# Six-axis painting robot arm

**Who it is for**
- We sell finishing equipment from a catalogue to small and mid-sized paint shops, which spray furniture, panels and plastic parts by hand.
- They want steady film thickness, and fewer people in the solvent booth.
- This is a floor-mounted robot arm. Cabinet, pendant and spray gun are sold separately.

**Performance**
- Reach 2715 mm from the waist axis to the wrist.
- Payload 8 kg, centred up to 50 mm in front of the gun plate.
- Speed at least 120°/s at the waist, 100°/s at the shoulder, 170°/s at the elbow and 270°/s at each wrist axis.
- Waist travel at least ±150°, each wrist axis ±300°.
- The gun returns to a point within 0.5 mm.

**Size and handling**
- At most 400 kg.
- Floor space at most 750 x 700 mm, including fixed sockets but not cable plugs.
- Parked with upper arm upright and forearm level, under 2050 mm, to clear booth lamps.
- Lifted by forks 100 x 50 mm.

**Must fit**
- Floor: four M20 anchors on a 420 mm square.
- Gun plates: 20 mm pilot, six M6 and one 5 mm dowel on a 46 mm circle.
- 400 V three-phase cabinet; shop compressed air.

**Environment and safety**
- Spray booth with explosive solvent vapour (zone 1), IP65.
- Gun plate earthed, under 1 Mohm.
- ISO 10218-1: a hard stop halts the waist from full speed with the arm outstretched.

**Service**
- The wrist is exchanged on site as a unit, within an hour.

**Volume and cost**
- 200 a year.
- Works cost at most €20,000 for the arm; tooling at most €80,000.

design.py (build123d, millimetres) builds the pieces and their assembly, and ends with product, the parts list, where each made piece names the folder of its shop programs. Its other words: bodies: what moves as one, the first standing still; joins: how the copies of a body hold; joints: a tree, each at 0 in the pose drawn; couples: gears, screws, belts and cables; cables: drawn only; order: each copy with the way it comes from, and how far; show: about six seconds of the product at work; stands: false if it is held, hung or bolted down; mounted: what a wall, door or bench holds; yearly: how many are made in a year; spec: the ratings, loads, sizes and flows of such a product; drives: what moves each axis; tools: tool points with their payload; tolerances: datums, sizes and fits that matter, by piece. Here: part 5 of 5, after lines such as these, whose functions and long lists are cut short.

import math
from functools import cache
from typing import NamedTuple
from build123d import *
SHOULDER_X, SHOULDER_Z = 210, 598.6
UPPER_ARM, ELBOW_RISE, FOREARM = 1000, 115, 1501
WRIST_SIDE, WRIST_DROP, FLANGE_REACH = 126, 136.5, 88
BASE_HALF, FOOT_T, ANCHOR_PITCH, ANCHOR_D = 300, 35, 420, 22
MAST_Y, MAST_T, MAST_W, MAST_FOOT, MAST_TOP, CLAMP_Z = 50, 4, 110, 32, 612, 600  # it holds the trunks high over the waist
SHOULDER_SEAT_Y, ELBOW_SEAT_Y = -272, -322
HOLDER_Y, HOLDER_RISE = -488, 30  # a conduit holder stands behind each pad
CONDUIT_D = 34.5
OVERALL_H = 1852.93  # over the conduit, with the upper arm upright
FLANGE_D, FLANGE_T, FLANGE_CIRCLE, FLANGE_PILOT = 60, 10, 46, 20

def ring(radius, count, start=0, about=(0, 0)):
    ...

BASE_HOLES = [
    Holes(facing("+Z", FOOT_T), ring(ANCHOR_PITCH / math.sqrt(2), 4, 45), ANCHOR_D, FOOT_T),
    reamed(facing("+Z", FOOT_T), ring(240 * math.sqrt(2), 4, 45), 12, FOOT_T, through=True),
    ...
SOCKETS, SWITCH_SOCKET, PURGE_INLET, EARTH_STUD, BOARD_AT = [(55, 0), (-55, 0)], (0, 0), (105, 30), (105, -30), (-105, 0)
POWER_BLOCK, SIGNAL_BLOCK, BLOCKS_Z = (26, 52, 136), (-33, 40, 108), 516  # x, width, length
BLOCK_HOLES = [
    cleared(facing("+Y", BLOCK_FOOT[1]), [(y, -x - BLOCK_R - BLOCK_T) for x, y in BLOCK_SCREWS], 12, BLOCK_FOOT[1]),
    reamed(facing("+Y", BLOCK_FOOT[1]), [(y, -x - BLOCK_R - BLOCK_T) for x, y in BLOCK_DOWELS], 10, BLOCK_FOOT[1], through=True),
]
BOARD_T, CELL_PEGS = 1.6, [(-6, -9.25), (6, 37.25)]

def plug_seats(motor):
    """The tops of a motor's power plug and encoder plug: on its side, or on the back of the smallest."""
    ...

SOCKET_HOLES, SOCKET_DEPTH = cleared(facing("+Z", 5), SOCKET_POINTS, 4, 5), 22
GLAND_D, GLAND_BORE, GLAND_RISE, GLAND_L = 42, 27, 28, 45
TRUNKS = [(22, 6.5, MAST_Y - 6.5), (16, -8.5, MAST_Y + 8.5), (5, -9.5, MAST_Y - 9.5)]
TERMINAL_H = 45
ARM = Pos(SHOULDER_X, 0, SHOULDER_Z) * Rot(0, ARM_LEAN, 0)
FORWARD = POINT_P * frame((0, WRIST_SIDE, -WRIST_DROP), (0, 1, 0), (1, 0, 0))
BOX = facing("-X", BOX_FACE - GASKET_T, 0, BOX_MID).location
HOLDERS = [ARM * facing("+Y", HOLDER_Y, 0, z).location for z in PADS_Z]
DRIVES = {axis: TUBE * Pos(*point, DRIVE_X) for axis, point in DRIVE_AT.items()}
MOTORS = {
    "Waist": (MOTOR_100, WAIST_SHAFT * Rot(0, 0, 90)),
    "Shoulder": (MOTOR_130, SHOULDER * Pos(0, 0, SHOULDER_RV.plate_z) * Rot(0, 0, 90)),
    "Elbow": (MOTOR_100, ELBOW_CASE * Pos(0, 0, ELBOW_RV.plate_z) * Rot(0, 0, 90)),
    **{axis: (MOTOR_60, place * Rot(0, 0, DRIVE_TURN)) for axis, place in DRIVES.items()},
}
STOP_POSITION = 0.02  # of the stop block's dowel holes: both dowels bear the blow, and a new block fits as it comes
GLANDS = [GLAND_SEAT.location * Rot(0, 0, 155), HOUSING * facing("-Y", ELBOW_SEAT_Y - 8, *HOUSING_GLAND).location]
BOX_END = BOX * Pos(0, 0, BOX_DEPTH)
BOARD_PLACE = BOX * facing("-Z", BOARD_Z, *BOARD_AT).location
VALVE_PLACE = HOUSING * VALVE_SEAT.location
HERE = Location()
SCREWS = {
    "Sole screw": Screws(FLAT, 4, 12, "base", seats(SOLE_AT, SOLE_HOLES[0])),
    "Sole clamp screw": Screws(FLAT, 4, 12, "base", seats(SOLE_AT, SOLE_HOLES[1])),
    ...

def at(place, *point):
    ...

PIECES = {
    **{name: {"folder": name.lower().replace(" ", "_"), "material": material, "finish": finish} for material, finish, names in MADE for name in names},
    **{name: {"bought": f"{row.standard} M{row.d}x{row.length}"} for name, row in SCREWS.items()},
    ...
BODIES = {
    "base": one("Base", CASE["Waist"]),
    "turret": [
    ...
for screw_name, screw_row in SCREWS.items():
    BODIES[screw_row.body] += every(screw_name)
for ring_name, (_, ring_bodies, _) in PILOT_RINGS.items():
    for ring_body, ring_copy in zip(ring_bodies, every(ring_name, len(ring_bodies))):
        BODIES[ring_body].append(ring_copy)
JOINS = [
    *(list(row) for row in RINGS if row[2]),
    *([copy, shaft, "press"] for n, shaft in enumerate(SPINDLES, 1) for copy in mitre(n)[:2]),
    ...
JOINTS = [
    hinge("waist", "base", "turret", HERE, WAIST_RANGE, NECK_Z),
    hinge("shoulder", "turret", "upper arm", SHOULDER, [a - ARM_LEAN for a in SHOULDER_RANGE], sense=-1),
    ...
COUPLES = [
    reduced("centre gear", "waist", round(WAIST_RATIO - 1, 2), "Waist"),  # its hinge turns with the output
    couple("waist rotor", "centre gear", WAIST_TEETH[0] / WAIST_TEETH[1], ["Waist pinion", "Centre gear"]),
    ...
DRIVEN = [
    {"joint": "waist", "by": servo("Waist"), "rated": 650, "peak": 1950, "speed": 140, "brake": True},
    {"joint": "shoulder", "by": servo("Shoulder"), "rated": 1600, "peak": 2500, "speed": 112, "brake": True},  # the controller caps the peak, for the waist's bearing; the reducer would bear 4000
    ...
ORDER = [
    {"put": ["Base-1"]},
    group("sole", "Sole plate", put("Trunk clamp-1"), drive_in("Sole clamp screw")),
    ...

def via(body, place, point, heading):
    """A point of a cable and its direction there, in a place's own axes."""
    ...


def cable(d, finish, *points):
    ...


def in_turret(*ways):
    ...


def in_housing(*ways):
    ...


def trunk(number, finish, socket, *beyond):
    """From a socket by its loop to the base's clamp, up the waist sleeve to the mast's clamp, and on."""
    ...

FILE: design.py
def plug(axis, number):
    motor, place = MOTORS[axis]
    return via("turret" if axis in ("Waist", "Shoulder") else "forearm", place * plug_seats(motor)[number].location, (0, 0, 0), (0, 0, -1))


# The conduit's cables: diameter, and place in its glands' bores
CORE_NAMES = ["Elbow power", "Elbow encoder", "Roll encoder", "Roll power", "Bend power", "Flange power", "Bend encoder", "Flange encoder", "Switch", "Earth"]
CORES = dict(zip(CORE_NAMES, zip((9, 7, 5, 6, 6, 6, 5, 5, TRUNKS[2][0], 4), [(0, 0), *ring(9, 9, 180)])))
LEAD_FINISH = {"power": "orange rubber", "encoder": "green rubber", "Switch": "blue rubber", "Earth": "yellow rubber"}
POWER_Y, POWER_Z, SIGNAL_X = MAST_Y + MAST_T + TERMINAL_H / 2, BLOCKS_Z - POWER_BLOCK[2] / 2 + 12, SIGNAL_BLOCK[0] - SIGNAL_BLOCK[1] / 2
CONDUIT_TOP = OVERALL_H - SHOULDER_Z - UPPER_ARM - CONDUIT_D / 2
CONDUIT_WAY = [
    *in_turret(((-215, -180, 385), (0, -1, -0.45)), ((-140, -305, 328), (1, -1, -0.35)), ((25, -400, 298), (1, -0.6, 0)), ((250, -540, 450), (0.45, 0, 1))),
    via("upper arm", ARM, (25, -522, 70), (-0.3, 0.35, 1)), *(via("upper arm", holder, (0, 0, HOLDER_RISE), (0, -1, 0)) for holder in HOLDERS),
    via("upper arm", ARM, (0, -505, 880), (0, -0.9, 1)), via("upper arm", ARM, (30, -605, 1080), (0.4, 0, 1)), *in_housing(((140, -490, CONDUIT_TOP), (0.1, 1, 0))),
]


def through_conduit(name):
    """A cable's way from gland to gland. Between them it lies loose, and is drawn on the conduit's middle line"""
    u, v = CORES[name][1]
    bend = [((u, v, -22), (0, 0, 1)), ((u, v, 0), (0, 0, 1)), ((GLAND_RISE, v, GLAND_RISE - u), (1, 0, 0)), ((GLAND_L, v, GLAND_RISE - u), (1, 0, 0))]
    return [*(via("turret", GLANDS[0], *row) for row in bend), *CONDUIT_WAY, *(via("forearm", GLANDS[1], point, -Vector(heading)) for point, heading in bend[::-1])]

def to_elbow(axis, n):
    """A motor's power and encoder cables, from the terminal blocks through the conduit to its plugs."""
    starts = [
        in_turret(((12 + 10 * n, POWER_Y, POWER_Z), (0, 0, -1)), ((-30, POWER_Y, 412 - 9 * n), (-1, 0, 0)), ((-92, 15, 420 - 6 * n), (-0.3, -1, 0.5))),
        in_turret(((SIGNAL_X, POWER_Y, 494 + 9 * n), (-1, 0, 0)), ((-100, 15, 480 + 6 * n), (0, -1, -0.5))),
    ]
    leads = []
    for k, kind in enumerate(("power", "encoder")):
        if axis in DRIVES:
            inside = in_housing(((30, -267 + 22 * n + 8 * k, 176 - 6 * n), (1, 0.3 * (n - 1), -0.2)))
        else:
            inside = in_housing(((-75, -235 + 30 * k, 150), (-1, 1, -1.2)), ((-108, -190 + 48 * k, 48), (0, 0, -1)))
        leads.append(cable(CORES[f"{axis} {kind}"][0], LEAD_FINISH[kind], *starts[k], *through_conduit(f"{axis} {kind}"), *inside, plug(axis, k)))
    return leads


def earth_lead(*points):
    return cable(CORES["Earth"][0], LEAD_FINISH["Earth"], *points)


def beside_conduit(body, point, heading):
    """A lead that is tied along the conduit, on the inside of its lower loop."""
    along, inward = Vector(heading), Vector(0, SHOULDER_SEAT_Y, SHOULDER_Z) - Vector(point)
    side = (inward - along * inward.dot(along)).normalized()
    return via(body, HERE, Vector(point) + side * (CONDUIT_D + CORES["Earth"][0] + 1) / 2, heading)


def screw_head(name, heading):
    """A ring lug lies under it"""
    row = SCREWS[name]
    return via(row.body, row.places[0], (0, 0, row.d), heading)


# The mains switch, fuses, drivers, brake outputs, purge control and two-channel stop circuit are in the cabinet, which is left out; its stop button cuts all six drivers.
# Rail 1: three-phase PWM from the drivers. 400 V for axes 1 to 3 (rated 6, 9 and 6 A, peak 16, 25 and 16 A for 3 s, 1.5 mm2) on the power socket's nine 40 A poles; 230 V for axes 4 to 6 (peak 8 A, 0.75 mm2) on nine of its 10 A poles.
# Rail 2: 24 V, 4 A from the cabinet's brake outputs, one pair to each motor, on twelve more 10 A poles; it feeds nothing else. With one earth pole for each motor, the power block takes 36 conductors.
# Rail 3: 5 V, 1 A from the drivers' encoder inputs. Each encoder has supply, data and battery pairs and a screen, 42 poles of the signal block, and reports its motor's heat. The battery board, fused at 0.1 A, keeps 3.6 V on them while the cabinet is off.
# Rail 4: 8 V, 10 mA, intrinsically safe, from the purge control's barrier, and live before all others: its own socket and an unbroken blue cable to the valve's two switches. Rails 1 to 3 come on only after the purge time, and drop with the pressure.
# Way: sockets, base clamp, waist sleeve, mast clamp, terminal blocks, motors 1 and 2; conduit, motors 3 to 6. The conduit's cables are drawn in from the elbow by their bare ends, which then go into the blocks' plugs.
# The trunks are torsion cable for 360 degrees a metre, and twist freely over the 0.65 m between their clamps.
# Earth: leads from the power socket to the box and the base, from the power block to the neck and the elbow housing, and from the turret along the conduit to the upper arm.
# Screws on bare seats carry it on to the covers, the forearm's root and the wrist, the two forearm earth screws across the bonded joints, and the reducers' preloaded bearings to the tool flange, which is tested for under 1 Mohm.
CABLES = [
    trunk(0, "black rubber", SOCKETS[0], *in_turret(((66, 41, 680), (1, 0.58, 0)), ((125, POWER_Y, 610), (0, 0, -1)), ((POWER_BLOCK[0] + POWER_BLOCK[1] / 2, POWER_Y, 538), (-1, 0, 0)))),
    trunk(1, "black rubber", SOCKETS[1], *in_turret(((-59, 34, 674), (-1, 0.84, 0)), ((-110, POWER_Y, 604), (0, 0, -1)), ((SIGNAL_X, POWER_Y, 546), (1, 0, 0)))),
    trunk(
        2, LEAD_FINISH["Switch"], SWITCH_SOCKET, *in_turret(((-48, -10, 648), (-1, -0.5, 0)), ((-90, -30, 590), (0, 0, -1)), ((-100, -35, 500), (-0.2, 0, -1))), *through_conduit("Switch"),
        *in_housing(((40, -240, 140), (1, 0.2, -0.8))), *(via("forearm", VALVE_PLACE, (0, 0, z), (0, 0, 1)) for z in (-70, 0)),
    ),
    cable(3, "red rubber", via("base", BOARD_PLACE, (0, -38, BOARD_T), (0, 0, 1)), via("base", BOX, (-80, 38, 35), (1, 0, 0)), via("base", BOX_END, (SOCKETS[1][0], 38, -SOCKET_DEPTH), (0, 0, 1))),
    earth_lead(via("base", BOX_END, (*EARTH_STUD, -16), (0, 0, -1)), via("base", BOX, (80, -36, 45), (-1, 0, 0)), via("base", BOX_END, (SOCKETS[0][0], -42, -SOCKET_DEPTH), (0, 0, 1))),
    earth_lead(
        via("base", BOX_END, (SOCKETS[0][0], -50, -SOCKET_DEPTH), (0, 0, -1)),
        *(via("base", BOX, *row) for row in (((85, -50, 20), (1, 0, 0)), ((128, 0, 20), (0, 1, 0)), ((85, 50, 20), (-1, 0, 0)), ((-75, 50, 20), (-1, 0, 0)), ((-108, 22, 24), (0, -1, 0)))), screw_head("Base earth screw", (0, 0, -1)),
    ),
    cable(
        CORES["Earth"][0], "black rubber", screw_head("Turret earth screw", (0, 0, 1)), *in_turret(((-196, -80, 474), (-0.1, -1, -0.7))),
        *(beside_conduit(*point) for point in CONDUIT_WAY[:5]), screw_head("Arm earth screw", (0, 0, -1)),
    ),
    earth_lead(*in_turret(((6, POWER_Y + 14, POWER_Z), (0, 0, -1)), ((-50, POWER_Y, 372), (-1, -0.6, -0.3))), screw_head("Neck earth screw", (0, 0, -1))),
    earth_lead(
        screw_head("Neck earth screw", (0, 0, 1)), *in_turret(((-100, -15, 410), (-0.3, -0.4, 1))), *through_conduit("Earth"),
        *in_housing(((-55, -150, 165), (-0.3, 1, -0.3)), ((-98, -72, 120), (-1, 0, -0.8))), screw_head("Housing earth screw", (0, 0, -1)),
    ),
    cable(9, LEAD_FINISH["power"], *in_turret(((12, POWER_Y - 13, POWER_Z), (0, 0, -1)), ((-55, POWER_Y - 5, 420), (-1, 0, 0)), ((-108, 10, 392), (-0.3, -1, -0.2)), ((-112, -56, 405), (0, -1, 0.4))), plug("Waist", 0)),
    cable(7, LEAD_FINISH["encoder"], *in_turret(((SIGNAL_X, POWER_Y - 12, 484), (-1, 0, 0)), ((-82, 10, 490), (0, -1, 0)), ((-96, -62, 480), (0, -1, -0.3))), plug("Waist", 1)),
    cable(10, LEAD_FINISH["power"], *in_turret(((POWER_BLOCK[0] + POWER_BLOCK[1] / 2, POWER_Y, 490), (1, 0, 0)), ((92, 25, 510), (0, -1, 0.6)), ((88, -60, 585), (0, -1, 0.5))), plug("Shoulder", 0)),
    cable(7, LEAD_FINISH["encoder"], *in_turret(((SIGNAL_BLOCK[0], POWER_Y, BLOCKS_Z + SIGNAL_BLOCK[2] / 2 - 12), (0, 0, 1)), ((20, POWER_Y + 4, 622), (1, 0, 0)), ((82, 20, 610), (0.2, -1, -0.1))), plug("Shoulder", 1)),
    *(lead for n, axis in enumerate(("Elbow", *DRIVES)) for lead in to_elbow(axis, n)),
    cable(CONDUIT_D, "black rubber", via("turret", GLANDS[0], (GLAND_L, 0, GLAND_RISE), (1, 0, 0)), *CONDUIT_WAY, via("forearm", GLANDS[1], (GLAND_L, 0, GLAND_RISE), (-1, 0, 0))),
]


def placed(holes, zone):
    """Reamed holes whose axes are held within a zone of this diameter."""
    return {"features": [{"at": list(holes.plane.from_local_coords((*point, -holes.depth / 2))), "size": "H7", "position": zone} for point in holes.points]}


product = {
    "name": "Six-axis painting robot, 2715 mm reach",
    "yearly": 200,
    "pieces": PIECES,
    "bodies": BODIES,
    "joins": JOINS,
    "joints": JOINTS,
    "couples": COUPLES,
    "drives": DRIVEN,
    "tools": [{"on": "Tool flange-1", "at": at(FORWARD, 0, 0, FLANGE_REACH), "payload_kg": 8}],
    "cables": CABLES,
    "tolerances": {"Base": placed(BASE_HOLES[5], STOP_POSITION), "Stop block": placed(BLOCK_HOLES[1], STOP_POSITION)},
    "order": ORDER,
    "show": [
        {"move": {"waist": -45, "shoulder": 45, "elbow": -25, "roll": -90, "bend": 45, "flange": 90}, "seconds": 1.3},
        {"move": {"waist": 45, "bend": -45}, "seconds": 1.4},
        {"move": {"shoulder": 65, "elbow": -15, "flange": 270}, "seconds": 0.7},
        {"move": {"waist": -45, "bend": 45, "flange": -120}, "seconds": 1.4},
        {"move": {"waist": 0, "shoulder": 0, "elbow": 0, "roll": 0, "bend": 0, "flange": 0}, "seconds": 1.3},
    ],
    "stands": False,
    "mounted": ["Base-1"],
    "spec": {
        "grams": 350000,
        "volts": 400,
        "ip": 65,
        "mates": [["Base-1", f"holes {ANCHOR_PITCH}"], ["Tool flange-1", f"PCD {FLANGE_CIRCLE}"]],
    },
}
